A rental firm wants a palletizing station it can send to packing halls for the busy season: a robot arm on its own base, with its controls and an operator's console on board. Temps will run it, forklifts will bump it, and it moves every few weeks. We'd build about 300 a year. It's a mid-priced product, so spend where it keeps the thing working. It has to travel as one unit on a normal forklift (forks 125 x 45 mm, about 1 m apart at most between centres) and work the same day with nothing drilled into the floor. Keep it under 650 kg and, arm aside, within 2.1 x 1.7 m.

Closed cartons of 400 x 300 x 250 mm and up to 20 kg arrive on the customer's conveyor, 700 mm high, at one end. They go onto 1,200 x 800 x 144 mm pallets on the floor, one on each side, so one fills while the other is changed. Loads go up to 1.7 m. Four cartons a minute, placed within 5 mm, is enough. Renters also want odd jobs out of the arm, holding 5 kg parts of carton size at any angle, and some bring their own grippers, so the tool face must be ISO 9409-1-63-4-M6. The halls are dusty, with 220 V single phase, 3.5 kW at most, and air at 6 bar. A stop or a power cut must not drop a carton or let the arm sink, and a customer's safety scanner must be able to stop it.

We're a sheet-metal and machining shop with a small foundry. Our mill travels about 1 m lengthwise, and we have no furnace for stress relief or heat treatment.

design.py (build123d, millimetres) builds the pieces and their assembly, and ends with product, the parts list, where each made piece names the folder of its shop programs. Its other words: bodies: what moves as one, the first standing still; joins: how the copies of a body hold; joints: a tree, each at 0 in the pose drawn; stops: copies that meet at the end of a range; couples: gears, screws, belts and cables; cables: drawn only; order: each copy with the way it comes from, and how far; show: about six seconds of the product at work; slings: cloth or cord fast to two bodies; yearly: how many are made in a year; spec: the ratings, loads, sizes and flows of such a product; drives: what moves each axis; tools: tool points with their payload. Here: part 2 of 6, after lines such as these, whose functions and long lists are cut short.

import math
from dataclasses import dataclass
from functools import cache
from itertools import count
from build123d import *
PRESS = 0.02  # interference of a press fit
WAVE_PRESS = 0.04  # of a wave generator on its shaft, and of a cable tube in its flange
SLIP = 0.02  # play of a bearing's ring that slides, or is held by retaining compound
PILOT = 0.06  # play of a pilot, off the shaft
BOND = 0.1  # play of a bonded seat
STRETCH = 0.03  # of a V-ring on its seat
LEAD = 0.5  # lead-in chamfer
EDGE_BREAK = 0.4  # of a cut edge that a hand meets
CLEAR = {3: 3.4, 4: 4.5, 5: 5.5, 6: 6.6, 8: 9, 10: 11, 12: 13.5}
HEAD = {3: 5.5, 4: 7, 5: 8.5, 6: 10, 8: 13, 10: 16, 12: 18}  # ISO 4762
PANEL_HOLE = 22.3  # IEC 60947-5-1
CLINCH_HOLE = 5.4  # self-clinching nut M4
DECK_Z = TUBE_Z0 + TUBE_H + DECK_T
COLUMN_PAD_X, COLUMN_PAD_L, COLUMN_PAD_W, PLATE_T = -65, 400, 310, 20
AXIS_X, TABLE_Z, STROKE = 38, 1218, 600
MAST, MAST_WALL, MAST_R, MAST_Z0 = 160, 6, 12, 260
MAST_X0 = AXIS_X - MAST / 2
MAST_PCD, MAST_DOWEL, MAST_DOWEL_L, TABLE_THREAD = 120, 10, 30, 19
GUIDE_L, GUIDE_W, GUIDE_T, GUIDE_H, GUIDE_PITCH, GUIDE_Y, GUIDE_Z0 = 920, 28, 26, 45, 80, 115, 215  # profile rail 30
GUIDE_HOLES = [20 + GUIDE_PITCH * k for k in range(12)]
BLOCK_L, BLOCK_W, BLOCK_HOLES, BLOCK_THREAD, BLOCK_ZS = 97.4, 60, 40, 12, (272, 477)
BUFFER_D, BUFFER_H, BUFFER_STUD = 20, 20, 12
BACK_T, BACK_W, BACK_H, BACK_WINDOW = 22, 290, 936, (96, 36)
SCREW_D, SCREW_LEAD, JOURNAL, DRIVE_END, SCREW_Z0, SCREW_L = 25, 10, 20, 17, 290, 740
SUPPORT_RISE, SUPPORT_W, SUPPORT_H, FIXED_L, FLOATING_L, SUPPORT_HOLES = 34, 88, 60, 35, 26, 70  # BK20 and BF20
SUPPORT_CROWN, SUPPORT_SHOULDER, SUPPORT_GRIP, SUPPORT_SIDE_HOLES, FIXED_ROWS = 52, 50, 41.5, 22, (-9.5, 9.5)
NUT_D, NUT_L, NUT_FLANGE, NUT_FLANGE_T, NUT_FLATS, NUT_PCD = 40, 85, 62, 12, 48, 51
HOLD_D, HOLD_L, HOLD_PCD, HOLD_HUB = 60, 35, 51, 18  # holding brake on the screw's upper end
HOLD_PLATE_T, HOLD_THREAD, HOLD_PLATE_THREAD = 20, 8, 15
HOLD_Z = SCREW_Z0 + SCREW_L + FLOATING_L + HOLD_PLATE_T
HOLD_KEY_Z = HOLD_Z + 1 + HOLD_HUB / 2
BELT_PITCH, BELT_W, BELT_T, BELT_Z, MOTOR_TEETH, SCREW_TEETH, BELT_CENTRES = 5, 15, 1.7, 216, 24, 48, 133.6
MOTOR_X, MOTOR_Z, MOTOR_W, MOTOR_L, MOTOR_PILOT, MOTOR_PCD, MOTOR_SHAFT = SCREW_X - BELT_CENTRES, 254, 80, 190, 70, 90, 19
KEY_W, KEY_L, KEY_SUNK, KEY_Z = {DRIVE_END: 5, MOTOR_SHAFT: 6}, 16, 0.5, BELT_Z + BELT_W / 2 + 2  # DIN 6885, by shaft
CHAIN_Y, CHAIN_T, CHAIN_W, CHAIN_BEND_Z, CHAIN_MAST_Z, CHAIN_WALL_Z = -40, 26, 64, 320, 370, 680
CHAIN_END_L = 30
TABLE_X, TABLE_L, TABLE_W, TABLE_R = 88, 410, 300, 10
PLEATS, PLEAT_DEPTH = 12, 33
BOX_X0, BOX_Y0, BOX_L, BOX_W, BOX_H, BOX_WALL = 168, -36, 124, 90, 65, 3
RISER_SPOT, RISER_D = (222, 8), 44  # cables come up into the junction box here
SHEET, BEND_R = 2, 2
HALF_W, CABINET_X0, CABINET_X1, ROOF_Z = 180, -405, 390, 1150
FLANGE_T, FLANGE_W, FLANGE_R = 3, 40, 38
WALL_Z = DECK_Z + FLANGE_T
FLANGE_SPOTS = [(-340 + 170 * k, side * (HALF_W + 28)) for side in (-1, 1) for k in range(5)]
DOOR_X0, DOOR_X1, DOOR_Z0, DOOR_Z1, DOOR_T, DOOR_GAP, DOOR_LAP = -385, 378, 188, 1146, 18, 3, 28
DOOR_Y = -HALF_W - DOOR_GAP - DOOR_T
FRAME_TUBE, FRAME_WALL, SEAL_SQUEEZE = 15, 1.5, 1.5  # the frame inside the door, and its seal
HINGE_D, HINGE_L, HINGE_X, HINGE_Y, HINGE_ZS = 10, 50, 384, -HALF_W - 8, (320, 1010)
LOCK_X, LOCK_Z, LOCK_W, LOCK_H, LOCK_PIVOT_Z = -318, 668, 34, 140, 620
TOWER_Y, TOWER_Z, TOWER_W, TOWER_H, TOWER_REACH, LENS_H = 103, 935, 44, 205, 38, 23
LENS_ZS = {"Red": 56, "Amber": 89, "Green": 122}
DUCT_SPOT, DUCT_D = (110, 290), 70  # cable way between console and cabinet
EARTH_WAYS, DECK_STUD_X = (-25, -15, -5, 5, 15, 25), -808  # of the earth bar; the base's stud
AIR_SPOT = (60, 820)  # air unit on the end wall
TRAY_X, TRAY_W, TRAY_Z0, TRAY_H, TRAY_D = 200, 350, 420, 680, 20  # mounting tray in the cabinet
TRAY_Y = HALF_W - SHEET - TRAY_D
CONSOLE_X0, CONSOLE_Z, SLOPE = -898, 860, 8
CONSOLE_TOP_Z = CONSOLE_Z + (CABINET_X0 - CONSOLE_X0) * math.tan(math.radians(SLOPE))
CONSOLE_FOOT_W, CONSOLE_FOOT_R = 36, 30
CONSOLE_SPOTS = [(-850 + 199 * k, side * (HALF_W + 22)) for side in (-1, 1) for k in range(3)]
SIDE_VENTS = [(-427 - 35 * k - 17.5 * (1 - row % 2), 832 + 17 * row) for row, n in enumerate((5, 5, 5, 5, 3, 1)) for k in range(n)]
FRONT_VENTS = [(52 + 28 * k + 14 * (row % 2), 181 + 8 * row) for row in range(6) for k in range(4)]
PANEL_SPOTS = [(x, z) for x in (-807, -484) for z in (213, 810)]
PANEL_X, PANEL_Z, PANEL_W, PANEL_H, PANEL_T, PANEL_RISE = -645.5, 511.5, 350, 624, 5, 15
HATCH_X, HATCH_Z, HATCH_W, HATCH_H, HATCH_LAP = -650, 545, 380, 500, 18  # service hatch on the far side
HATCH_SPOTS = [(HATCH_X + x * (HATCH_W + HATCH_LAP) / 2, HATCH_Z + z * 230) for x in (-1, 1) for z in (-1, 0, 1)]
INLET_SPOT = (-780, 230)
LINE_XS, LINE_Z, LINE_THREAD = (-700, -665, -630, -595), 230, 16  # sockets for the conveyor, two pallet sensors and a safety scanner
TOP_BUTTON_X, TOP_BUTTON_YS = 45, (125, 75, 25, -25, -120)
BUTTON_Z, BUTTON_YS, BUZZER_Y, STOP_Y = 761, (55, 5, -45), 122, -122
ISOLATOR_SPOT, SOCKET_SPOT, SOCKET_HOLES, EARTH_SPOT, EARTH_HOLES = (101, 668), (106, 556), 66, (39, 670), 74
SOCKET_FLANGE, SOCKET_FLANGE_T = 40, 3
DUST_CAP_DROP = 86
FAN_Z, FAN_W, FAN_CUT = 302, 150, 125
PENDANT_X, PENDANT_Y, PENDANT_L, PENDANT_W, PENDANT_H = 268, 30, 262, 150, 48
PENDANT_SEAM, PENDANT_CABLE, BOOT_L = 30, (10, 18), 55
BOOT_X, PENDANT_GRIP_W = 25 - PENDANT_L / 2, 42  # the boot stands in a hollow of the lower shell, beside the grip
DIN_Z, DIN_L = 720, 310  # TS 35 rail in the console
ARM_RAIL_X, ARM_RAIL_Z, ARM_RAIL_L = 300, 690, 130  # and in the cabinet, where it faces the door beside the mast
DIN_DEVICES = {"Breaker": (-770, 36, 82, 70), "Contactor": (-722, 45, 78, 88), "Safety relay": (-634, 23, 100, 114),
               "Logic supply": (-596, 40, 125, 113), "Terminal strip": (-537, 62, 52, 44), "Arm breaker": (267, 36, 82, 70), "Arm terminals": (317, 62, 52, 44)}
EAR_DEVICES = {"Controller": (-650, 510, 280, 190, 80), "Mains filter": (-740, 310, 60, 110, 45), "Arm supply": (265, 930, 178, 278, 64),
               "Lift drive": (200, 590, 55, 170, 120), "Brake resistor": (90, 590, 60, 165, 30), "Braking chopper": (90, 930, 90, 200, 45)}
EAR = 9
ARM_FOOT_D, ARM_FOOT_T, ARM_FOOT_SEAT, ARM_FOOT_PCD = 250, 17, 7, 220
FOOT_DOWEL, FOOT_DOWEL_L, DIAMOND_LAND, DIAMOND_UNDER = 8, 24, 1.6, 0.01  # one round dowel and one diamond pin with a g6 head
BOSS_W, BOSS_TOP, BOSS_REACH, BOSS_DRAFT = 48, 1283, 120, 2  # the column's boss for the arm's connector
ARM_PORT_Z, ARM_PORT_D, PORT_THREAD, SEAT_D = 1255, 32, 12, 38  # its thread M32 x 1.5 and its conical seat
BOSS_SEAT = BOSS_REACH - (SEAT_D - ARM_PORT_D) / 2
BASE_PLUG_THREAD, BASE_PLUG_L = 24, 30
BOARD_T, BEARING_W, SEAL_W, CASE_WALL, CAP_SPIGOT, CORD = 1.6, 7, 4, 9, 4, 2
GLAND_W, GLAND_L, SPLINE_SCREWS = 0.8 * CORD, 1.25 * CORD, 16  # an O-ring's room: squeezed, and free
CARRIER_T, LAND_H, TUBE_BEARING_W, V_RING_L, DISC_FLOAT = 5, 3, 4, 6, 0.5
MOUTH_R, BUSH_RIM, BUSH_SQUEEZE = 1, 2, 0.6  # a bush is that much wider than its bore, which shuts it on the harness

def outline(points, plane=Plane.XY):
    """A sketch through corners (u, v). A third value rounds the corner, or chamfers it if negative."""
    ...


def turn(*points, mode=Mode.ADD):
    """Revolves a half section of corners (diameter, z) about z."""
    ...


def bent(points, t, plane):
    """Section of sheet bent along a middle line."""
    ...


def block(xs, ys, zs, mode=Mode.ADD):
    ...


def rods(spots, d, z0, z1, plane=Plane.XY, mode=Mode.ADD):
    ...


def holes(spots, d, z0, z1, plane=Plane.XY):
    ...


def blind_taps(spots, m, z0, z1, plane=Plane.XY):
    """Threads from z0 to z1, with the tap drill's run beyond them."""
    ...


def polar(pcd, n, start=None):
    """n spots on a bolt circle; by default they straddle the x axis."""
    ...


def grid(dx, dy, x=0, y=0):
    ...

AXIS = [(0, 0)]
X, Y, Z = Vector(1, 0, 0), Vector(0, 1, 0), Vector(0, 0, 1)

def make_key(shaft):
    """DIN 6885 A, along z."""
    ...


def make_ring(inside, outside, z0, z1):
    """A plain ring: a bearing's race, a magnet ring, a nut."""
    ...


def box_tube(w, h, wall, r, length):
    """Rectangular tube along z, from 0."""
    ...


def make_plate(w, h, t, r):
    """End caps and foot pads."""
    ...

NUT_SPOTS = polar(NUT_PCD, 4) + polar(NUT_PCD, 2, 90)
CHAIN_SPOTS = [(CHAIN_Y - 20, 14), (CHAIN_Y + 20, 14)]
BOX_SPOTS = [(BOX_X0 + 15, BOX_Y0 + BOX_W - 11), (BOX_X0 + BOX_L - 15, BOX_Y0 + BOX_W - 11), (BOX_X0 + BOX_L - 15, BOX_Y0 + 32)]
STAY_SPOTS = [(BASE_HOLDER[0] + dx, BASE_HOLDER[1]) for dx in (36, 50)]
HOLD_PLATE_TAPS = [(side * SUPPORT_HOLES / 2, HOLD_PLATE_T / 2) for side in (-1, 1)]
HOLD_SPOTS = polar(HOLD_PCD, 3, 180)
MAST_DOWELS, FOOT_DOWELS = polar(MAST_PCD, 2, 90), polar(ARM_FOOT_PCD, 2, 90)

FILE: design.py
@cache
def make_lift_table():
    with BuildPart() as table:
        with BuildSketch():
            with Locations((TABLE_X - AXIS_X, 0)):
                RectangleRounded(TABLE_L, TABLE_W, TABLE_R)
        extrude(amount=PLATE_T)
        chamfer(table.edges().group_by(Axis.Z)[-1], EDGE_BREAK)
        holes(AXIS, 60, 0, PLATE_T)
        holes([(RISER_SPOT[0] - AXIS_X, RISER_SPOT[1])], RISER_D, 0, PLATE_T)
        holes(polar(MAST_PCD, 8), CLEAR[10], 0, PLATE_T)
        holes(polar(MAST_PCD, 8), 18, PLATE_T - 11, PLATE_T)
        holes(polar(ARM_FOOT_PCD, 8), 10, 0, PLATE_T)
        holes(MAST_DOWELS, MAST_DOWEL + PRESS, 0, PLATE_T)
        holes(FOOT_DOWELS, FOOT_DOWEL - PRESS, 0, PLATE_T)
        blind_taps([(x - AXIS_X, y) for x, y in BOX_SPOTS + STAY_SPOTS], 5, PLATE_T, PLATE_T - 11)
    return table.part


@cache
def make_guide_rail():
    """Along y, on z = 0."""
    with BuildPart() as rail:
        half = [(GUIDE_W / 2, 0), (GUIDE_W / 2, 9), (10, 13), (10, 17), (GUIDE_W / 2, 21), (GUIDE_W / 2, GUIDE_T, -2)]
        extrude(outline(half + [(-p[0], *p[1:]) for p in half[::-1]], Plane.XZ), amount=GUIDE_L, dir=Y)
        holes([(0, y) for y in GUIDE_HOLES], CLEAR[8], 0, GUIDE_T)
        holes([(0, y) for y in GUIDE_HOLES], 14, GUIDE_T - 12, GUIDE_T)
    return rail.part


@cache
def make_guide_block():
    with BuildPart() as carriage:
        block((-BLOCK_W / 2, BLOCK_W / 2), (-35, 35), (6, GUIDE_H))
        block((1 - BLOCK_W / 2, BLOCK_W / 2 - 1), (-BLOCK_L / 2, BLOCK_L / 2), (6, GUIDE_H - 2))  # end caps
        half = [(GUIDE_W / 2 + 0.05, 0), (GUIDE_W / 2 + 0.05, 9.05), (10.05, 13.05), (10.05, 16.95), (GUIDE_W / 2 + 0.05, 20.95), (GUIDE_W / 2 + 0.05, GUIDE_T + 0.05)]
        extrude(outline(half + [(-x, z) for x, z in half[::-1]], Plane.XZ), amount=BLOCK_L, both=True, mode=Mode.SUBTRACT)
        holes(grid(BLOCK_HOLES, BLOCK_HOLES), 8, GUIDE_H - BLOCK_THREAD, GUIDE_H)
    return carriage.part


@cache
def make_ball_screw():
    """From the shoulder at its fixed end. The pulley is keyed on its lower end, the holding brake on its upper one."""
    shoulder = HOLD_Z + 1 - SCREW_Z0
    with BuildPart() as screw:
        turn((0, -82), (DRIVE_END, -82, -LEAD), (DRIVE_END, -48), (JOURNAL, -48, -LEAD), (JOURNAL, 0), (SCREW_D, 0), (SCREW_D, SCREW_L),
             (JOURNAL, SCREW_L), (JOURNAL, shoulder, -LEAD), (DRIVE_END, shoulder), (DRIVE_END, shoulder + HOLD_HUB + 2, -LEAD), (0, shoulder + HOLD_HUB + 2))
        with Locations(*[(0, DRIVE_END / 2 - KEY_SUNK, z - SCREW_Z0) for z in (KEY_Z, HOLD_KEY_Z)]):
            add(make_key(DRIVE_END), mode=Mode.SUBTRACT)
    return screw.part


@cache
def make_ball_nut():
    with BuildPart() as nut:
        with BuildSketch():
            Circle(NUT_FLANGE / 2)
            Rectangle(NUT_FLATS, NUT_FLANGE, mode=Mode.INTERSECT)
        extrude(amount=-NUT_FLANGE_T)
        rods(AXIS, NUT_D, 0, NUT_L - NUT_FLANGE_T)
        holes(AXIS, SCREW_D + 0.1, -NUT_FLANGE_T, NUT_L)
        holes(NUT_SPOTS, CLEAR[6], -NUT_FLANGE_T, 0)
    return nut.part


@cache
def make_support(length, rows):
    """Housing of a BK20 or BF20 with its outer rings; its foot faces -x. All its holes are plain."""
    spots = [(side * SUPPORT_HOLES / 2, z) for side in (-1, 1) for z in rows]
    half = [(-SUPPORT_RISE, SUPPORT_W / 2), (SUPPORT_SHOULDER - SUPPORT_RISE, SUPPORT_W / 2), (SUPPORT_SHOULDER - SUPPORT_RISE, SUPPORT_CROWN / 2),
            (SUPPORT_H - SUPPORT_RISE, SUPPORT_CROWN / 2, -2)]
    with BuildPart() as support:
        extrude(outline(half + [(x, -y, *edge) for x, y, *edge in half[::-1]]), amount=length / 2, both=True)
        holes(AXIS, 30.1, -length / 2, length / 2)
        holes(spots, CLEAR[8], -SUPPORT_RISE, SUPPORT_H, Plane.YZ)
        holes(spots, HEAD[8] + 1, SUPPORT_GRIP - SUPPORT_RISE, SUPPORT_H, Plane.YZ)
        holes(grid(SUPPORT_SIDE_HOLES, SUPPORT_HOLES, -SUPPORT_SIDE_HOLES / 2), CLEAR[6], -length / 2, length / 2)  # for a wall; unused
    return support.part


@cache
def make_brake_plate_blank(stock=0):
    root, front, half = -SUPPORT_RISE - stock, HOLD_D / 2 + 1, SUPPORT_W / 2
    with BuildPart() as blank:
        extrude(outline([(root, -half), (front, -half, 6), (front, half, 6), (root, half)]), amount=HOLD_PLATE_T, dir=Z)
        holes(AXIS, JOURNAL + 4, 0, HOLD_PLATE_T)
    return blank.part


@cache
def make_brake_plate():
    """Carries the screw's brake. It is bolted by its edge to the column plate, and backs the floating support against the buffers."""
    with BuildPart() as plate:
        add(make_brake_plate_blank())
        blind_taps(HOLD_PLATE_TAPS, 8, -SUPPORT_RISE, HOLD_PLATE_THREAD - SUPPORT_RISE, Plane.YZ)
        blind_taps(HOLD_SPOTS, 4, HOLD_PLATE_T, HOLD_PLATE_T - HOLD_THREAD)
    return plate.part


@cache
def make_screw_brake():
    """End plate, armature, springs and magnet body. It holds the mast if the belt or the current fails."""
    with BuildPart() as brake:
        turn((28.2, 0), (HOLD_D, 0), (HOLD_D, 4), (HOLD_D - 2, 4), (HOLD_D - 2, 13), (HOLD_D, 13), (HOLD_D, HOLD_L, -1), (28.2, HOLD_L),
             (28.2, 8.1), (45, 8.1), (45, 3.9), (28.2, 3.9))
        holes(HOLD_SPOTS, CLEAR[4], 0, HOLD_L)
    return brake.part


@cache
def make_screw_brake_rotor():
    """The keyed hub, with the disc that floats on its spline."""
    bore, key = DRIVE_END - PRESS, KEY_W[DRIVE_END]
    with BuildPart() as rotor:
        turn((bore, 1, -LEAD), (28, 1), (28, 4), (44.4, 4), (44.4, 8), (28, 8), (28, 1 + HOLD_HUB), (bore, 1 + HOLD_HUB))
        block((-key / 2, key / 2), (0, DRIVE_END / 2 + key / 2 - 0.2), (1, 1 + HOLD_HUB), Mode.SUBTRACT)
    return rotor.part


def pulley_tip(teeth):
    return teeth * BELT_PITCH / math.pi - 1.14


@cache
def make_pulley(teeth, bore):
    """HTD 5M, with two flanges and a hub."""
    tip = pulley_tip(teeth)
    with BuildPart() as pulley:
        with BuildSketch():
            Circle(tip / 2)
            with PolarLocations(tip / 2 - 0.6, teeth):
                Circle(1.55, mode=Mode.SUBTRACT)
        extrude(amount=BELT_W + 2)
        rods(AXIS, tip + 6, -1.5, 0)
        rods(AXIS, tip + 6, BELT_W + 2, BELT_W + 3.5)
        rods(AXIS, 30, BELT_W + 3.5, BELT_W + 7)
        holes(AXIS, bore, -1.5, BELT_W + 7)
        block((-KEY_W[bore] / 2, KEY_W[bore] / 2), (0, bore / 2 + KEY_W[bore] / 2 - 0.2), (-1.5, BELT_W + 7), Mode.SUBTRACT)
        holes([(0, KEY_Z - BELT_Z + 1)], 4, 0, tip, Plane.XZ)  # set screw
    return pulley.part


@cache
def make_belt():
    """Its back, on the pulleys' tips."""
    r0, r1 = pulley_tip(SCREW_TEETH) / 2, pulley_tip(MOTOR_TEETH) / 2
    lean = math.asin((r0 - r1) / BELT_CENTRES)
    with BuildPart() as belt:
        for t, mode in ((BELT_T, Mode.ADD), (0, Mode.SUBTRACT)):
            with BuildSketch():
                with BuildLine():
                    a = Vector(-math.sin(lean), math.cos(lean)) * (r0 + t)
                    b = Vector(-math.sin(lean), math.cos(lean)) * (r1 + t) - X * BELT_CENTRES
                    Line(a, b)
                    ThreePointArc(b, (-BELT_CENTRES - r1 - t, 0), (b.X, -b.Y))
                    Line((b.X, -b.Y), (a.X, -a.Y))
                    ThreePointArc((a.X, -a.Y), (r0 + t, 0), a)
                make_face()
            extrude(amount=BELT_W, dir=Z, mode=mode)
    return belt.part


@cache
def make_lift_motor():
    """80 mm servo motor with brake and encoder; its shaft points down."""
    with BuildPart() as motor:
        block((-MOTOR_W / 2, MOTOR_W / 2), (-MOTOR_W / 2, MOTOR_W / 2), (0, MOTOR_L - 25))
        chamfer(motor.edges().filter_by(Axis.Z), 4)
        holes(polar(MOTOR_PCD + 10, 4), 24, 8, MOTOR_L)  # room for its screws
        rods(AXIS, MOTOR_PILOT, -3, 0)
        rods(AXIS, 66, MOTOR_L - 25, MOTOR_L)
        block((-MOTOR_W / 2 - 14, -MOTOR_W / 2), (-15, 15), (110, 150))  # plug
        holes(polar(MOTOR_PCD, 4), 6.5, 0, 8)
        holes(AXIS, MOTOR_SHAFT + 0.1, -3, 120)
    return motor.part


@cache
def make_lift_motor_shaft():
    with BuildPart() as shaft:
        turn((0, -40), (MOTOR_SHAFT, -40, -LEAD), (MOTOR_SHAFT, 119.9), (0, 119.9))
        with Locations((0, MOTOR_SHAFT / 2 - KEY_SUNK, KEY_Z - MOTOR_Z)):
            add(make_key(MOTOR_SHAFT), mode=Mode.SUBTRACT)
    return shaft.part


@cache
def make_buffer():
    with BuildPart() as buffer:
        turn((0, -BUFFER_STUD), (6, -BUFFER_STUD), (6, 0), (BUFFER_D, 0), (BUFFER_D, BUFFER_H, 3), (0, BUFFER_H))
    return buffer.part


@cache
def make_limit_sensor():
    with BuildPart() as sensor:
        turn((0, -BACK_T - 12), (12, -BACK_T - 12, -1), (12, GUIDE_H - 2, -LEAD), (0, GUIDE_H - 2))
    return sensor.part


CHAIN_XS = (MAST_X0 + MAST + CHAIN_T / 2, CABINET_X1 - SHEET - CHAIN_T / 2)
CHAIN_R = (CHAIN_XS[1] - CHAIN_XS[0]) / 2


@cache
def make_chain_end():
    """End link of the cable chain, with its bracket; x = 0 lies on the wall or the mast."""
    with BuildPart() as end:
        block((0, CHAIN_T), (-CHAIN_W / 2, CHAIN_W / 2), (-CHAIN_END_L, 0))
        block((3, CHAIN_T - 3), (5 - CHAIN_W / 2, CHAIN_W / 2 - 5), (-CHAIN_END_L, 0), Mode.SUBTRACT)
        block((0, 3), (-CHAIN_W / 2, CHAIN_W / 2), (0, 26))
        holes([(y - CHAIN_Y, z) for y, z in CHAIN_SPOTS], CLEAR[4], 0, 3, Plane.YZ)
    return end.part


@cache
def make_bellows():
    """Folded flat between the roof and the table."""
    step = (TABLE_Z - PLATE_T - ROOF_Z) / (2 * PLEATS)
    with BuildPart() as bellows:
        for cloth, mode in ((0, Mode.ADD), (8, Mode.SUBTRACT)):
            for k in range(2 * PLEATS + 1):
                inset = 2 * (cloth + PLEAT_DEPTH * (1 - k % 2))
                with BuildSketch(Plane.XY.offset(k * step)):
                    Rectangle(TABLE_L + 2 - inset, TABLE_W + 2 - inset)
            loft(ruled=True, mode=mode)
    return bellows.part


BOX_GLAND_X, BOX_GLAND_Z = 268, 1246


@cache
def make_junction_box():
    with BuildPart() as box:
        block((BOX_X0, BOX_X0 + BOX_L), (BOX_Y0, BOX_Y0 + BOX_W), (0, BOX_H - BOX_WALL))
        fillet(box.edges().filter_by(Axis.Z), 5)
        block((BOX_X0 + BOX_WALL, BOX_X0 + BOX_L - BOX_WALL), (BOX_Y0 + BOX_WALL, BOX_Y0 + BOX_W - BOX_WALL), (BOX_WALL, BOX_H), Mode.SUBTRACT)
        holes([RISER_SPOT], RISER_D, 0, BOX_WALL)
        holes(BOX_SPOTS, CLEAR[5], 0, BOX_WALL)
        holes([(BOX_GLAND_X, BOX_GLAND_Z - TABLE_Z)], 20, -BOX_Y0, -BOX_Y0 - BOX_WALL, Plane.XZ)
        holes([(0, ARM_PORT_Z - TABLE_Z)], BASE_PLUG_THREAD + 2, BOX_X0, BOX_X0 + BOX_WALL, Plane.YZ)
    return box.part


@cache
def make_junction_lid():
    with BuildPart() as lid:
        block((BOX_X0, BOX_X0 + BOX_L), (BOX_Y0, BOX_Y0 + BOX_W), (BOX_H - BOX_WALL, BOX_H))
        fillet(lid.edges().filter_by(Axis.Z), 5)
        fillet(lid.edges().group_by(Axis.Z)[-1], 2)
        block((BOX_X0 + BOX_WALL, BOX_X0 + BOX_L - BOX_WALL), (BOX_Y0 + BOX_WALL, BOX_Y0 + BOX_W - BOX_WALL), (BOX_H - 2 * BOX_WALL, BOX_H - BOX_WALL))
    return lid.part


@cache
def make_gland(length, bore):
    """M20 fitting for a conduit, from the face that it is screwed into."""
    with BuildPart() as gland:
        with BuildSketch():
            RegularPolygon(13.5, 6, major_radius=False)
        extrude(amount=5)
        turn((0, -8), (20, -8), (20, 0), (26, 0), (26, length, 2), (0, length))
        holes(AXIS, 15, -8, length)
        holes(AXIS, bore, 5, length)
    return gland.part


@cache
def make_base_socket():
    """The arm's connector, from its seat in the column's boss. Its collar shuts the hole in the junction box."""
    collar = BOX_X0 - AXIS_X - BOSS_SEAT
    with BuildPart() as socket:
        turn((0, -PORT_THREAD), (ARM_PORT_D, -PORT_THREAD, -1), (ARM_PORT_D, 0), (SEAT_D, BOSS_REACH - BOSS_SEAT), (SEAT_D, collar, -LEAD), (BASE_PLUG_THREAD, collar),
             (BASE_PLUG_THREAD, collar + 14, -LEAD), (0, collar + 14))
    return socket.part


@cache
def make_base_plug():
    """z = 0 lies on the outside of the junction box."""
    with BuildPart() as plug:
        turn((BASE_PLUG_THREAD, 4), (31, 4, -1), (31, 18, -1), (24, 18), (24, BASE_PLUG_L, -2), (0, BASE_PLUG_L), (0, 14), (BASE_PLUG_THREAD, 14))
        holes(polar(33, 12), 4, 6, 18)  # grip of the coupling nut
    return plug.part


# ======== Cabinet and console. These pieces stand where they belong

DOOR_X, DOOR_Z = (DOOR_X0 + DOOR_X1) / 2, (DOOR_Z0 + DOOR_Z1) / 2
OPENING = (DOOR_X1 - DOOR_X0 - 2 * DOOR_LAP, DOOR_Z1 - DOOR_Z0 - 2 * DOOR_LAP)
FRAME_W, FRAME_H, FRAME_Y = OPENING[0] + 20, OPENING[1] + 20, DOOR_Y + SHEET + FRAME_TUBE / 2
STILE_L, DOOR_RAIL_L = FRAME_H + FRAME_TUBE, FRAME_W - FRAME_TUBE
TOWER_SPOTS = [(side * TOWER_Y, TOWER_Z + z) for side in (-1, 1) for z in (25, 180)]
AIR_SCREWS = [(AIR_SPOT[0] + y, AIR_SPOT[1] + 30) for y in (-17, 17)]
SLOPE_PLANE = Plane((CONSOLE_X0, 0, CONSOLE_Z), x_dir=X.rotate(Axis.Y, -SLOPE), z_dir=Z.rotate(Axis.Y, -SLOPE))


def ear_spots(name):
    x, z, _, h, _ = EAR_DEVICES[name]
    return [(x, z - h / 2 - EAR), (x, z + h / 2 + EAR)]


DIN_SPOTS = [(PANEL_X + side * (DIN_L / 2 - 7), DIN_Z) for side in (-1, 1)]
PANEL_TAPS = ear_spots("Controller") + ear_spots("Mains filter")
ARM_RAIL_SPOTS = [(ARM_RAIL_X + side * (ARM_RAIL_L / 2 - 7), ARM_RAIL_Z) for side in (-1, 1)]
TRAY_EARS = ear_spots("Arm supply") + ear_spots("Lift drive") + ear_spots("Brake resistor") + ear_spots("Braking chopper")
TRAY_TAPS = TRAY_EARS + ARM_RAIL_SPOTS


@cache
def make_cabinet_flange():
    with BuildPart() as flange:
        y = HALF_W + FLANGE_W
        extrude(outline([(CABINET_X0, -y, FLANGE_R), (CABINET_X1 + FLANGE_W, -y, FLANGE_R), (CABINET_X1 + FLANGE_W, y, FLANGE_R), (CABINET_X0, y, FLANGE_R)]), amount=FLANGE_T, dir=Z)
        with BuildSketch():
            with Locations(((CABINET_X0 + CABINET_X1) / 2, 0)):
                RectangleRounded(CABINET_X1 - CABINET_X0 - 30, 2 * HALF_W - 24, 10)
        extrude(amount=FLANGE_T, mode=Mode.SUBTRACT)
        holes(FLANGE_SPOTS, CLEAR[5], 0, FLANGE_T)
    return flange.part


@cache
def make_cabinet_wall():
    """The far side and both ends, in one U."""
    x0, x1, y = CABINET_X0 + SHEET / 2, CABINET_X1 - SHEET / 2, HALF_W - SHEET / 2
    near, far = (CABINET_X0, CABINET_X0 + SHEET), (CABINET_X1 - SHEET, CABINET_X1)
    with BuildPart() as wall:
        extrude(bent([(x0, SHEET - HALF_W), (x0, y), (x1, y), (x1, SHEET - HALF_W)], SHEET, Plane.XY.offset(WALL_Z)), amount=ROOF_Z - SHEET - WALL_Z, dir=Z)
        with BuildSketch(Plane.YZ):  # clears the bend of the face
            with Locations((SHEET - HALF_W, ROOF_Z - SHEET)):
                Rectangle(2 * BEND_R, 2 * BEND_R, rotation=45)
        extrude(amount=-2 * CABINET_X0, both=True, mode=Mode.SUBTRACT)
        holes(TOWER_SPOTS, CLEAR[4], *near, Plane.YZ)
        holes([(side * TOWER_Y, TOWER_Z + 50) for side in (-1, 1)], 12, *near, Plane.YZ)  # the towers' leads
        holes([DUCT_SPOT], DUCT_D, *near, Plane.YZ)
        holes(AIR_SCREWS, CLEAR[4], *far, Plane.YZ)
        holes([AIR_SPOT], 16, *far, Plane.YZ)
        holes([(y, CHAIN_WALL_Z + z) for y, z in CHAIN_SPOTS], CLEAR[4], *far, Plane.YZ)
        with BuildSketch(Plane.YZ.offset(far[0])):  # warm air leaves here
            with Locations((0, 1040)):
                with GridLocations(35, 17, 6, 5):
                    SlotOverall(21, 4.5)
        extrude(amount=SHEET, mode=Mode.SUBTRACT)
    return wall.part


@cache
def make_cabinet_face():
    """The door's frame and the roof, in one L."""
    y, z = SHEET / 2 - HALF_W, ROOF_Z - SHEET / 2
    with BuildPart() as face:
        extrude(bent([(y, WALL_Z), (y, z), (HALF_W, z)], SHEET, Plane.YZ.offset(CABINET_X0)), amount=CABINET_X1 - CABINET_X0, dir=X)
        with BuildSketch(Plane.XZ.offset(HALF_W)):
            with Locations((DOOR_X, DOOR_Z)):
                RectangleRounded(*OPENING, 10)
        extrude(amount=-SHEET, mode=Mode.SUBTRACT)
        with BuildSketch(Plane.XY.offset(ROOF_Z)):  # the mast and its cables pass
            with Locations((TABLE_X, 0)):
                RectangleRounded(TABLE_L - 100, TABLE_W - 100, 10)
        extrude(amount=-SHEET, mode=Mode.SUBTRACT)
    return face.part


@cache
def make_door():
    """A tray with four folded edges."""
    y, rim, corner = DOOR_Y + SHEET / 2, DOOR_Y + DOOR_T, BEND_R + SHEET
    x0, x1, z0, z1 = DOOR_X0 + SHEET / 2, DOOR_X1 - SHEET / 2, DOOR_Z0 + SHEET / 2, DOOR_Z1 - SHEET / 2
    with BuildPart() as door:
        extrude(bent([(x0, rim), (x0, y), (x1, y), (x1, rim)], SHEET, Plane.XY.offset(DOOR_Z0 + corner)), amount=DOOR_Z1 - DOOR_Z0 - 2 * corner, dir=Z)
        extrude(bent([(rim, z0), (y, z0), (y, z1), (rim, z1)], SHEET, Plane.YZ.offset(DOOR_X0 + corner)), amount=DOOR_X1 - DOOR_X0 - 2 * corner, dir=X)
        block((LOCK_X - LOCK_W / 2 + 3, LOCK_X + LOCK_W / 2 - 3), (DOOR_Y, DOOR_Y + SHEET), (LOCK_Z - LOCK_H / 2 + 4, LOCK_Z + LOCK_H / 2 - 4), Mode.SUBTRACT)
    return door.part


@cache
def make_frame_tube(length):
    return box_tube(FRAME_TUBE, FRAME_TUBE, FRAME_WALL, 2, length)


@cache
def make_door_seal():
    """At its free height: the shut door squeezes it by a quarter."""
    with BuildPart() as seal:
        with BuildSketch(Plane.XZ.offset(HALF_W - SEAL_SQUEEZE)):
            with Locations((DOOR_X, DOOR_Z)):
                RectangleRounded(FRAME_W + 10, FRAME_H + 10, 12)
                RectangleRounded(FRAME_W - 10, FRAME_H - 10, 2, mode=Mode.SUBTRACT)
        extrude(amount=DOOR_GAP + DOOR_T - SHEET - FRAME_TUBE + SEAL_SQUEEZE)
    return seal.part

@cache
def make_hinge_pin_half():
    with BuildPart() as half:
        turn((0, -HINGE_L / 2), (HINGE_D, -HINGE_L / 2, 3), (HINGE_D, 0), (6, 0), (6, 16, -1), (0, 16))
        block((-2, 2), (0, -HALF_W - HINGE_Y), (3 - HINGE_L / 2, -1))  # weld tail
    return half.part


@cache
def make_hinge_socket_half():
    with BuildPart() as half:
        turn((0, 17), (6.1, 17), (6.1, 0), (HINGE_D, 0), (HINGE_D, HINGE_L / 2, 3), (0, HINGE_L / 2))
        block((DOOR_X1 - HINGE_X, -3.2), (-4, 4), (0.5, HINGE_L / 2 - 3))  # weld tail
    return half.part


@cache
def make_lock_body():
    """Flush swing-handle lock; z points out of the door."""
    with BuildPart() as lock:
        with BuildSketch():
            RectangleRounded(LOCK_W, LOCK_H, 3)
        extrude(amount=4)
        block((3 - LOCK_W / 2, LOCK_W / 2 - 3), (4 - LOCK_H / 2, LOCK_H / 2 - 4), (-16, 0))
        with BuildSketch(Plane.XY.offset(4)):  # this groove outlines the handle
            with Locations((0, 17)):
                RectangleRounded(24, 96, 4)
                RectangleRounded(20, 92, 3, mode=Mode.SUBTRACT)
        extrude(amount=-3, mode=Mode.SUBTRACT)
        holes([(0, LOCK_PIVOT_Z - LOCK_Z)], 16.1, -16, 4)
    return lock.part


@cache
def make_lock_bracket():
    """Draws the lock against the door from behind."""
    with BuildPart() as bracket:
        block((-LOCK_W / 2, LOCK_W / 2), (-30, LOCK_H / 2), (-18, -SHEET))
        block((3 - LOCK_W / 2, LOCK_W / 2 - 3), (-30, LOCK_H / 2 - 4), (-16, 0), Mode.SUBTRACT)
    return bracket.part


@cache
def make_lock_barrel():
    """Its tongue hooks behind the cabinet's front sheet."""
    behind = DOOR_Y + HALF_W - SHEET
    with BuildPart() as barrel:
        turn((0, behind - 3), (16, behind - 3), (16, 4.1), (21, 4.1), (21, 6, -LEAD), (0, 6))
        block((-1, 1), (-5, 5), (3, 6), Mode.SUBTRACT)  # keyway
    return barrel.part


@cache
def make_lock_tongue():
    behind = DOOR_Y + HALF_W - SHEET
    with BuildPart() as tongue:
        with BuildSketch(Plane.XY.offset(behind)):
            SlotCenterToCenter(42, 22)
            with Locations((21, 0)):
                Circle(8, mode=Mode.SUBTRACT)
        extrude(amount=-3)
        chamfer(tongue.faces().sort_by(Axis.Z)[-1].outer_wire().edges(), 2.2)  # ramp that draws the door onto its seal
    return tongue.part


@cache
def make_mounting_tray():
    x0, x1, y = TRAY_X - TRAY_W / 2, TRAY_X + TRAY_W / 2, TRAY_Y + SHEET / 2
    with BuildPart() as tray:
        extrude(bent([(x0, HALF_W - SHEET), (x0, y), (x1, y), (x1, HALF_W - SHEET)], SHEET, Plane.XY.offset(TRAY_Z0)), amount=TRAY_H, dir=Z)
        holes(TRAY_TAPS, CLINCH_HOLE, -TRAY_Y, -TRAY_Y - SHEET, Plane.XZ)
    return tray.part


@cache
def make_console_front():
    """The front and the sloping top, in one piece."""
    sink = SHEET / 2 / math.cos(math.radians(SLOPE))
    top = (CABINET_X0 - CONSOLE_X0) / math.cos(math.radians(SLOPE)) - 0.4
    end = SLOPE_PLANE.from_local_coords((top, 0, -SHEET / 2))
    knee = (CONSOLE_X0 + SHEET / 2, CONSOLE_Z + SHEET / 2 * math.tan(math.radians(SLOPE)) - sink)
    wall = (CONSOLE_X0, CONSOLE_X0 + SHEET)
    with BuildPart() as front:
        extrude(bent([(knee[0], DECK_Z), knee, (end.X, end.Z)], SHEET, Plane.XZ), amount=HALF_W - SHEET, both=True)
        holes([(TOP_BUTTON_X, y) for y in TOP_BUTTON_YS], PANEL_HOLE, -SHEET, 0, SLOPE_PLANE)
        holes([(y, BUTTON_Z) for y in (*BUTTON_YS, BUZZER_Y, STOP_Y)] + [ISOLATOR_SPOT], PANEL_HOLE, *wall, Plane.YZ)
        holes([SOCKET_SPOT], 28.4, *wall, Plane.YZ)
        holes(grid(SOCKET_HOLES, SOCKET_HOLES, *SOCKET_SPOT), CLEAR[3], *wall, Plane.YZ)
        holes([(EARTH_SPOT[0], EARTH_SPOT[1] + side * EARTH_HOLES / 2) for side in (-1, 1)], CLEAR[4], *wall, Plane.YZ)
        with BuildSketch(Plane.YZ.offset(CONSOLE_X0)):
            with Locations((0, FAN_Z)):
                Rectangle(FAN_CUT, FAN_CUT)
            with Locations(*FRONT_VENTS):
                SlotOverall(20, 4)
        extrude(amount=SHEET, mode=Mode.SUBTRACT)
    return front.part


def console_side(side):
    """A side wall with its foot and its vents; side is -1 for the near one."""
    y, foot = side * (HALF_W - SHEET / 2), side * (HALF_W + CONSOLE_FOOT_W)
    with BuildPart() as wall:
        extrude(bent([(y, CONSOLE_TOP_Z + 10), (y, DECK_Z + SHEET / 2), (foot, DECK_Z + SHEET / 2)], SHEET, Plane.YZ.offset(CONSOLE_X0)), amount=CABINET_X0 - CONSOLE_X0, dir=X)
        split(bisect_by=SLOPE_PLANE, keep=Keep.BOTTOM)
        fillet([e for e in wall.edges().filter_by(Axis.Z) if abs(e.center().Y - foot) < 0.01], CONSOLE_FOOT_R)
        holes([spot for spot in CONSOLE_SPOTS if spot[1] * side > 0], CLEAR[5], DECK_Z, DECK_Z + SHEET)
        with BuildSketch(Plane.XZ):
            with Locations(*SIDE_VENTS):
                SlotOverall(21, 4.5)
        extrude(amount=-side * HALF_W, mode=Mode.SUBTRACT)
    return wall.part


@cache
def make_console_near_side():
    with BuildPart() as wall:
        add(console_side(-1))
        holes(PANEL_SPOTS, CLEAR[5], HALF_W - SHEET, HALF_W, Plane.XZ)
    return wall.part


@cache
def make_console_far_side():
    with BuildPart() as wall:
        add(console_side(1))
        with BuildSketch(Plane.XZ):
            with Locations((HATCH_X, HATCH_Z)):
                RectangleRounded(HATCH_W, HATCH_H, 10)
        extrude(amount=-HALF_W, mode=Mode.SUBTRACT)
        holes(HATCH_SPOTS, CLINCH_HOLE, -HALF_W, SHEET - HALF_W, Plane.XZ)
        holes([INLET_SPOT], 32.4, -HALF_W, SHEET - HALF_W, Plane.XZ)
        holes([(x, LINE_Z) for x in LINE_XS], LINE_THREAD + 0.4, -HALF_W, SHEET - HALF_W, Plane.XZ)
    return wall.part


@cache
def make_service_cover():
    with BuildPart() as cover:
        add(make_plate(HATCH_W + 2 * HATCH_LAP, HATCH_H + 2 * HATCH_LAP, SHEET, 10))
        holes([(x - HATCH_X, z - HATCH_Z) for x, z in HATCH_SPOTS], CLEAR[4], 0, SHEET)
    return cover.part


@cache
def make_device_panel():
    with BuildPart() as panel:
        add(make_plate(PANEL_W, PANEL_H, PANEL_T, 5))
        holes([(x - PANEL_X, z - PANEL_Z) for x, z in PANEL_SPOTS], 5, 0, PANEL_T)
        holes([(x - PANEL_X, z - PANEL_Z) for x, z in PANEL_TAPS + DIN_SPOTS], 4, 0, PANEL_T)
    return panel.part


# ======== Bought controls. z points out of the face that they are fixed to

@cache
def make_din_rail(length):
    """TS 35 x 7.5"""
    with BuildPart() as rail:
        half = [(13.5, 0), (13.5, 6.5), (17.5, 6.5), (17.5, 7.5), (12.5, 7.5), (12.5, 1)]
        extrude(outline(half + [(-y, z) for y, z in half[::-1]], Plane.YZ), amount=length / 2, both=True)
        holes([(side * (length / 2 - 7), 0) for side in (-1, 1)], CLEAR[4], 0, 1)
    return rail.part


@cache
def make_din_device(name):
    """A stepped case that clips on the rail, with a row of terminals on each shoulder."""
    _, w, h, d = DIN_DEVICES[name]
    half = [(17.5, 7.5), (17.5, 6.5), (15, 6.5), (15, 3), (h / 2, 3), (h / 2, 0.7 * d), (h / 2 - 14, 0.7 * d), (h / 2 - 14, d, -2)]
    with BuildPart() as device:
        extrude(outline(half + [(-p[0], *p[1:]) for p in half[::-1]], Plane.YZ), amount=w / 2, both=True)
        with Locations((0, 0, 0.7 * d)):
            with GridLocations(10, h - 14, int(w // 11), 2):
                Hole(2.5, 6)
        if name in ("Breaker", "Arm breaker"):
            block((3 - w / 2, w / 2 - 3), (0, 7), (d, d + 9))  # toggle
    return device.part


@cache
def make_ear_device(name):
    """A ribbed metal case with an ear at each end."""
    _, _, w, h, d = EAR_DEVICES[name]
    with BuildPart() as device:
        block((-w / 2, w / 2), (-h / 2, h / 2), (0, d))
        block((-w / 2, w / 2), (-h / 2 - 2 * EAR, h / 2 + 2 * EAR), (0, 2))
        with Locations((0, 0, d)):
            with GridLocations(14, 1, int(w // 18), 1):
                Box(5, 0.6 * h, 6, mode=Mode.SUBTRACT)
        holes([(0, side * (h / 2 + EAR)) for side in (-1, 1)], CLEAR[4], 0, 2)
    return device.part


@cache
def make_bezel(d, h):
    """Body of a 22 mm button."""
    with BuildPart() as bezel:
        turn((0, -16), (22, -16), (22, 0), (d, 0), (d, h, -1), (d - 5, h), (d - 5, h - 3), (0, h - 3))
    return bezel.part


@cache
def make_lens(d, h, proud=2):
    with BuildPart() as lens:
        turn((0, h - 3), (d - 5, h - 3), (d - 5, h + proud, 1.5), (0, h + proud))
    return lens.part


@cache
def make_contact_block(w=30, h=38, d=46):
    """Screws on a 22 mm body from behind the sheet."""
    with BuildPart() as contacts:
        rods(AXIS, 29, -SHEET - 16, -SHEET)
        block((-w / 2, w / 2), (-h / 2, h / 2), (-SHEET - d, -SHEET - 16))
        holes(AXIS, 22, -SHEET - 16, -SHEET)
    return contacts.part


@cache
def make_legend_holder():
    with BuildPart() as holder:
        with BuildSketch():
            with Locations((0, 10)):
                RectangleRounded(30, 50, 3)
            Circle(PANEL_HOLE / 2, mode=Mode.SUBTRACT)
        extrude(amount=1.5)
    return holder.part


@cache
def make_buzzer():
    with BuildPart() as buzzer:
        turn((0, -16), (22, -16), (22, 0), (29, 0), (29, 4, 1.5), (0, 4))
        holes(polar(14, 6), 2.5, 2, 4)
    return buzzer.part


@cache
def make_mushroom():
    with BuildPart() as mushroom:
        turn((0, 11), (24, 11), (24, 24), (40, 27), (40, 36, 4), (22, 39), (0, 39))
    return mushroom.part


@cache
def make_isolator_plate():
    with BuildPart() as plate:
        add(make_plate(64, 64, 9, 4))
        rods(AXIS, 22, -16, 0)
    return plate.part


@cache
def make_isolator_knob():
    with BuildPart() as knob:
        block((-22, 22), (-7, 7), (9, 34))
        fillet(knob.edges().filter_by(Axis.Y).group_by(Axis.Z)[-1], 8)
        rods(AXIS, 44, 9, 15)
    return knob.part


@cache
def make_pendant_socket():
    with BuildPart() as socket:
        block((-40, 40), (-40, 40), (-SHEET - 4, -SHEET))
        rods(AXIS, 28, -26, 14 + SOCKET_FLANGE_T)
        holes(grid(SOCKET_HOLES, SOCKET_HOLES), 3, -SHEET - 4, -SHEET)
    return socket.part


@cache
def make_socket_flange():
    with BuildPart() as flange:
        add(make_plate(SOCKET_FLANGE, SOCKET_FLANGE, SOCKET_FLANGE_T, 4))
        holes(AXIS, 28.1, 0, SOCKET_FLANGE_T)
        holes(grid(SOCKET_FLANGE - 8, SOCKET_FLANGE - 8), 5.5, SOCKET_FLANGE_T - 1.5, SOCKET_FLANGE_T)  # sunk screw heads
    return flange.part


@cache
def make_pendant_plug():
    with BuildPart() as plug:
        turn((28, 1), (38, 1, -1), (38, 18, -1), (31, 18), (31, 42, -2), (24, 42), (24, 50), (27, 50), (27, 60, -2), (0, 60), (0, 14), (28, 14))
        holes(polar(40, 12), 4, 3, 18)  # grip of the coupling nut
    return plug.part


@cache
def make_plug_boot():
    with BuildPart() as boot:
        turn((10, 60), (17, 60), (14, 77), (10, 77))
    return boot.part


@cache
def make_dust_cap():
    """Hangs from a ring on the socket's neck."""
    with BuildPart() as cap:
        turn((28, 0.1), (33, 0.1), (33, 15, 2), (0, 15), (0, 13), (28, 13))
        block((-1.2, 1.2), (15, DUST_CAP_DROP), (0.1, 0.9))
        rods([(0, DUST_CAP_DROP)], 34, 0.1, 0.9)
        holes([(0, DUST_CAP_DROP)], 28.2, 0.1, 0.9)
    return cap.part


@cache
def make_earth_bar():
    with BuildPart() as bar:
        block((-5, 5), (-EARTH_HOLES / 2 - 6, EARTH_HOLES / 2 + 6), (-SHEET - 10, -SHEET))
        holes([(0, side * EARTH_HOLES / 2) for side in (-1, 1)], 4, -SHEET - 10, -SHEET)
        holes([(0, z) for z in EARTH_WAYS], 4.2, -SHEET - 10, -SHEET - 3)
    return bar.part


@cache
def make_filter_fan():
    with BuildPart() as fan:
        add(make_plate(FAN_W, FAN_W, 7, 6))
        block((-FAN_CUT / 2, FAN_CUT / 2), (-FAN_CUT / 2, FAN_CUT / 2), (-58, 0))
        holes(AXIS, 116, -58, -1)
        block((-60, 60), (-4, 4), (-58, -54))  # strut and motor
        rods(AXIS, 50, -58, -24)
        for k in range(11):  # louvres
            y = 12 * k - 64
            extrude(outline([(y, 7), (y + 8, 7), (y + 11, -2), (y + 6, -2)], Plane.YZ), amount=56, both=True, mode=Mode.SUBTRACT)
    return fan.part


@cache
def make_mains_inlet():
    with BuildPart() as inlet:
        turn((0, -24), (32, -24), (32, 0), (44, 0), (44, 22, -2), (36, 22), (36, 6), (0, 6))
        rods(polar(16, 3), 4, 6, 19)
    return inlet.part


@cache
def make_line_socket():
    """IEC 61076-2-101, M12, eight poles."""
    with BuildPart() as socket:
        with BuildSketch():
            RegularPolygon(9.5, 6, major_radius=False)
        extrude(amount=4)
        rods(AXIS, LINE_THREAD, -20, 12)
        holes(AXIS, 12, 4, 12)
    return socket.part


def tower_slice(z0, z1):
    """A length of the signal tower, which is half round in front."""
    with BuildPart() as piece:
        block((-TOWER_W / 2, TOWER_W / 2), (z0, z1), (0, TOWER_REACH))
        fillet(piece.edges().filter_by(Axis.Y).group_by(Axis.Z)[-1], TOWER_W / 2 - 1)
    return piece.part


@cache
def make_tower():
    with BuildPart() as tower:
        add(tower_slice(0, TOWER_H))
        fillet(tower.faces().sort_by(Axis.Y)[-1].edges().filter_by(lambda e: e.center().Z > 1), 8)
        for z in LENS_ZS.values():
            block((-TOWER_W, TOWER_W), (z, z + LENS_H), (10, TOWER_REACH), Mode.SUBTRACT)
        for z in (TOWER_H - 44, TOWER_H - 37):  # sound slots
            block((-TOWER_W, TOWER_W), (z, z + 2), (TOWER_REACH - 4, TOWER_REACH), Mode.SUBTRACT)
        holes([(0, z - TOWER_Z) for _, z in TOWER_SPOTS[:2]], 4, 0, 9)
    return tower.part


@cache
def make_tower_lens():
    with BuildPart() as lens:
        add(tower_slice(0, LENS_H))
        block((-TOWER_W, TOWER_W), (0, LENS_H), (0, 10), Mode.SUBTRACT)
    return lens.part


@cache
def make_pendant():
    with BuildPart() as pendant:
        for z, inset, r in ((0, 22, 22), (14, 9, 26), (30, 0, 28), (42, 1, 28), (PENDANT_H, 8, 22)):
            with BuildSketch(Plane.XY.offset(z)):
                RectangleRounded(PENDANT_L - 2 * inset, PENDANT_W - 2 * inset, r)
        loft()
        block((-85, 70), (-46, 46), (PENDANT_H - 2, PENDANT_H), Mode.SUBTRACT)  # screen
        with BuildSketch(Plane.XY.offset(PENDANT_SEAM)):  # seam of its two shells
            Rectangle(2 * PENDANT_L, 2 * PENDANT_W)
            RectangleRounded(PENDANT_L - 2, PENDANT_W - 2, 27, mode=Mode.SUBTRACT)
        extrude(amount=0.5, both=True, mode=Mode.SUBTRACT)
        for x in (28, 52, 76):  # covers of its ports
            block((x, x + 18), (-PENDANT_W / 2, 12 - PENDANT_W / 2), (12, 21), Mode.SUBTRACT)
        block((-PENDANT_L, BOOT_X), (PENDANT_GRIP_W - PENDANT_W / 2, PENDANT_W), (0, PENDANT_SEAM - 1), Mode.SUBTRACT)
        rods([PENDANT_CABLE], 20, BOOT_X - 1, BOOT_X, Plane.YZ)  # the boot's seat
        rods([(104, 12)], 18, PENDANT_H, PENDANT_H + 10)  # key switch
        block((95, 113), (10.5, 13.5), (PENDANT_H + 10, PENDANT_H + 30))
    return pendant.part


@cache
def make_pendant_boot():
    """Ribbed strain relief."""
    with BuildPart() as boot:
        turn((10, 1), (17, 1), (13, BOOT_L), (10, BOOT_L))
        for k in range(8):
            turn((12, 1 + 7 * k), (20 - k / 2, 1 + 7 * k), (20 - k / 2, 5 + 7 * k), (12, 5 + 7 * k))
    return boot.part


@cache
def make_pendant_screen():
    with BuildPart() as screen:
        block((-85, 70), (-46, 46), (PENDANT_H - 2, PENDANT_H))
    return screen.part


@cache
def make_pendant_stop():
    with BuildPart() as stop:
        turn((0, 2), (20, 2), (20, 7), (29, 7), (29, 18, 4), (0, 18))
    return stop.part


@cache
def make_disc(d, t):
    with BuildPart() as disc:
        rods(AXIS, d, 0, t)
    return disc.part


@cache
def make_air_unit():
    """Filter, regulator and pressure switch, with the G1/2 inlet at its side."""
    with BuildPart() as unit:
        block((-26, 26), (-20, 38), (0, 56))
        upright = Plane.XZ.offset(0)
        rods([(0, 30)], 44, 20, 115, upright)  # bowl
        rods([(0, 30)], 34, -38, -80, upright)  # knob
        block((-15, 15), (-6, 24), (56, 76))  # pressure switch
        holes([(0, 30)], 19, 14, 26, Plane.YZ)
        holes([(y - AIR_SPOT[0], z - AIR_SPOT[1]) for y, z in AIR_SCREWS], 4, 0, 10)
    return unit.part


# ======== Joints. Each piece stands at its place along the joint's z

def ring_spots(s):
    return polar(s.ring[2], s.ring[4])


def spline_spots(s):
    return polar(s.spline[2], SPLINE_SCREWS)


def web_spots(s):
    return polar(s.web[1], 8)


def pillar_spots(s):
    return polar(s.pillar_pcd, 4)


def brake_spots(s):
    return polar(s.brake[2], 3, 0)


def saddle_spots(s):
    return polar(2 * s.saddle_r, 2, 90)


def web_dowel(s):
    return [(-s.web[1] / 2, 0)]


def output_dowel(s):
    return [(0, s.dowel_r)]


def key_ways(s):
    """Through these the output screws are undone, two at a time, and the drive comes off its link in one piece."""
    return polar(s.ring[2], 2, 90)


SPIGOT_H, DOWEL_OUT, READER_FOOT, READER_T, MAGNET_T, RING_SCREW = 3, 6, 7, 2, 5, (3, 5)


def motor_ring_seat(s):
    """Diameter and level."""
    return s.bearing[0] - 5 - PILOT, s.z_brake + 1


def output_ring_seat(s):
    return s.tube_bearing[0] - SLIP, s.z_brake + READER_FOOT + READER_T + 1


def disc_hub(s):
    """Diameter and flats of the brake disc's bore."""
    return s.bearing[0] - 1, s.bearing[0] - 4


@cache
def make_output_flange(s):
    d, t, inner = s.ring[0], s.flange_t, s.flex_d - 2 - PILOT
    with BuildPart() as flange:
        turn((s.tube[0], -SPIGOT_H, -LEAD), (s.spigot - PILOT, -SPIGOT_H, -LEAD), (s.spigot - PILOT, 0), (d, 0, -LEAD), (d, t, -LEAD),
             (inner, t), (inner, t + 2, -LEAD), (s.tube[0], t + 2, -LEAD))
        holes(ring_spots(s), CLEAR[s.ring[3]], 0, t)
        holes(output_dowel(s), s.dowel - PRESS, 0, t)
    return flange.part


@cache
def make_cable_tube(s):
    """Turns with the output, lines the rotor shaft and carries the output encoder. It is pressed in up to its collar, and its far end runs in a bearing.
    Both mouths are rounded."""
    (d, bore), (seat, z_ring) = s.tube, output_ring_seat(s)
    z_collar, z_seal, end = s.flange_t + 2, wave_zs(s)[0] - V_RING_L, s.z_carrier + CARRIER_T
    with BuildPart() as tube:
        turn((bore, -SPIGOT_H, MOUTH_R), (d + WAVE_PRESS, -SPIGOT_H, -LEAD), (d + WAVE_PRESS, z_collar), (d + 5, z_collar), (d + 5, z_seal), (d, z_seal),
             (d, z_ring), (seat, z_ring), (seat, end, -0.3), (bore, end, MOUTH_R))
    return tube.part


@cache
def make_tube_seal(s):
    """V-ring on the cable tube's collar. Its lip bears on the end of the rotor, and keeps the reducer's grease out of the hollow shaft."""
    d, z1 = s.tube[0], wave_zs(s)[0]
    bore, z0 = round(d * (1 - STRETCH), 1), z1 - V_RING_L
    with BuildPart() as seal:
        turn((bore, z0), (d + 6, z0), (d + 6, z0 + 3), (d + 3, z0 + 3), (d + 8, z1 - 0.4), (d + 7.4, z1 + 0.2), (bore, z0 + 3.6))
    return seal.part


@cache
def make_joint_seal(s):
    d = s.ring[0]
    with BuildPart() as seal:
        turn((d + PILOT, 1.5), (d + 1.2, 1.5), (s.bore, 3), (s.bore, 3.6), (d + 1.2, 5), (d + PILOT, 5))
    return seal.part


@cache
def make_flexspline(s):
    """The hat with the outer ring of the crossed roller bearing."""
    z0, z1 = s.flange_t, s.flange_t + s.ring[1]
    with BuildPart() as flex:
        turn((s.flex_d - 2, z0), (s.ring[0], z0, -LEAD), (s.ring[0], z1, -LEAD), (s.spline[0] + 0.1, z1), (s.spline[0] + 0.1, z0 + 3),
             (s.flex_d, z0 + 3), (s.flex_d, s.z_spline - 1), (s.flex_d - 2, s.z_spline - 1))
        holes(ring_spots(s), CLEAR[s.ring[3]], z0, z1)
    return flex.part


@cache
def make_circular_spline(s):
    """The toothed ring with the inner ring of the crossed roller bearing."""
    z0, z1 = s.flange_t + 3.1, s.z_spline
    with BuildPart() as spline:
        turn((s.flex_d + 12, z0), (s.spline[0], z0), (s.spline[0], z1, -LEAD), (s.flex_d + 0.1, z1), (s.flex_d + 0.1, z1 - s.spline[1]), (s.flex_d + 12, z1 - s.spline[1]))
        holes(spline_spots(s), s.spline[3], z1 - s.spline[1], z1)
    return spline.part


def wave_zs(s):
    return s.z_spline - s.spline[1] - 1, s.z_spline - 1.5


@cache
def make_wave_generator(s):
    z0, z1 = wave_zs(s)
    bore, d = s.bearing[0] - 4, s.flex_d - 2.1
    with BuildPart() as wave:
        turn((bore, z0), (0.76 * d, z0), (0.76 * d, z0 + 1), (d, z0 + 1, -LEAD), (d, z1 - 1, -LEAD), (0.76 * d, z1 - 1), (0.76 * d, z1), (bore, z1, -LEAD))
    return wave.part


@cache
def make_front_flange(s):
    """Centres on the circular spline, holds the shaft seal and the front bearing, and is the joint's pilot in its housing."""
    z0, z1, z_seal = s.z_spline, s.z_front, s.z_bearing - SEAL_W - 0.5
    with BuildPart() as flange:
        turn((s.bearing[0] + 2, z0), (s.spline[0] + PILOT, z0), (s.spline[0] + PILOT, z0 - 2, -LEAD), (s.bore - PILOT, z0 - 2, -LEAD), (s.bore - PILOT, z1, -LEAD),
             (s.stator[0] - PILOT, z1), (s.stator[0] - PILOT, z1 + 2, -LEAD), (s.bearing[1] + SLIP, z1 + 2, -LEAD), (s.bearing[1] + SLIP, s.z_bearing),
             (s.seal_d, s.z_bearing, -0.3), (s.seal_d, z_seal), (s.bearing[0] + 2, z_seal))
        holes(spline_spots(s), CLEAR[s.spline[3]], z0 - 2, z1)
        holes(web_spots(s), s.web[2], z0 - 2, z1)
        holes(web_dowel(s), s.dowel - PRESS, z0 - 2, z1)
        holes(key_ways(s), HEAD[s.ring[3]] + 1, z0 - 2, z1)
    return flange.part


@cache
def make_shaft_seal(s):
    z0, d = s.z_bearing - SEAL_W - 0.5, s.bearing[0]
    with BuildPart() as seal:
        turn((d + 1.5, z0), (s.seal_d, z0), (s.seal_d, z0 + SEAL_W), (d + 1.5, z0 + SEAL_W), (d + PRESS, z0 + 1.6), (d + PRESS, z0 + 1))
    return seal.part


@cache
def make_rotor_shaft(s):
    d, wave = s.bearing[0] + PRESS, s.bearing[0] - 4 + WAVE_PRESS
    collar, rotor = s.bearing[0] + 3.5, s.rotor_bore - BOND
    hub, flats = (size - PILOT for size in disc_hub(s))
    z_hub, (seat, z_ring) = s.z_case + 3 - DISC_FLOAT, motor_ring_seat(s)
    z0, z1 = wave_zs(s)
    z_stack, z_top, z_rear = s.z_stack, s.z_stack + s.stator[1], s.z_floor
    with BuildPart() as shaft:
        turn((s.shaft_bore, z0, -LEAD), (wave, z0, -LEAD), (wave, z1), (d, z1, -LEAD), (d, s.z_front + 2), (collar, s.z_front + 2), (collar, z_stack - 3),
             (rotor + 3, z_stack - 3), (rotor + 3, z_stack), (rotor, z_stack), (rotor, z_top, -LEAD), (collar, z_top), (collar, z_rear),
             (d, z_rear), (d, z_hub - 0.4), (hub, z_hub), (hub, z_ring, -0.3), (seat, z_ring), (seat, z_ring + MAGNET_T, -0.3), (s.shaft_bore, z_ring + MAGNET_T, -LEAD))
        with BuildSketch(Plane.XY.offset(z_hub)):  # four flats drive the brake's disc
            Circle(d)
            Rectangle(flats, flats, mode=Mode.SUBTRACT)
        extrude(amount=z_ring - z_hub, mode=Mode.SUBTRACT)
    return shaft.part


@cache
def make_stator(s):
    d, stack, _, _, bore = s.stator
    return make_ring(bore, d - BOND, s.z_stack, s.z_stack + stack)


@cache
def make_winding(s):
    """One end of the potted windings, from the stack outward."""
    d, _, overhang, rim, bore = s.stator
    with BuildPart() as winding:
        turn((bore + 1, 0), (d - 2 * rim - 1, 0), (d - 2 * rim - 1, overhang, 2), (bore + 1, overhang, 2))
    return winding.part


def make_rotor(s):
    return make_ring(s.rotor_bore, s.stator[4] - 1.2, s.z_stack, s.z_stack + s.stator[1])


@cache
def make_motor_case(s):
    d, stack, _, rim, _ = s.stator
    z0, z1, z_top, z_seat = s.z_front, s.z_front + s.case[1], s.z_stack + stack, s.z_floor + BEARING_W + 0.2
    lip = s.bearing[1] - 0.3 * (s.bearing[1] - s.bearing[0])
    with BuildPart() as case:
        turn((d, z0, -LEAD), (s.spline[0], z0, -LEAD), (s.spline[0], z1, -LEAD), (s.case[0], z1), (s.case[0], s.z_case, -LEAD), (lip, s.z_case), (lip, z_seat),
             (s.bearing[1] + SLIP, z_seat), (s.bearing[1] + SLIP, s.z_floor, -LEAD), (d - 2 * rim, s.z_floor), (d - 2 * rim, z_top), (d, z_top))
        holes(spline_spots(s), CLEAR[s.spline[3]], z0, z1)
        holes(brake_spots(s), s.small_m, s.z_floor, s.z_case)
        holes([(-s.lead_r, 0)], s.lead_hole, s.z_floor, s.z_case)  # motor leads
        if s.pillars_on_case:
            holes(pillar_spots(s), s.small_m, z0, z1)
    return case.part
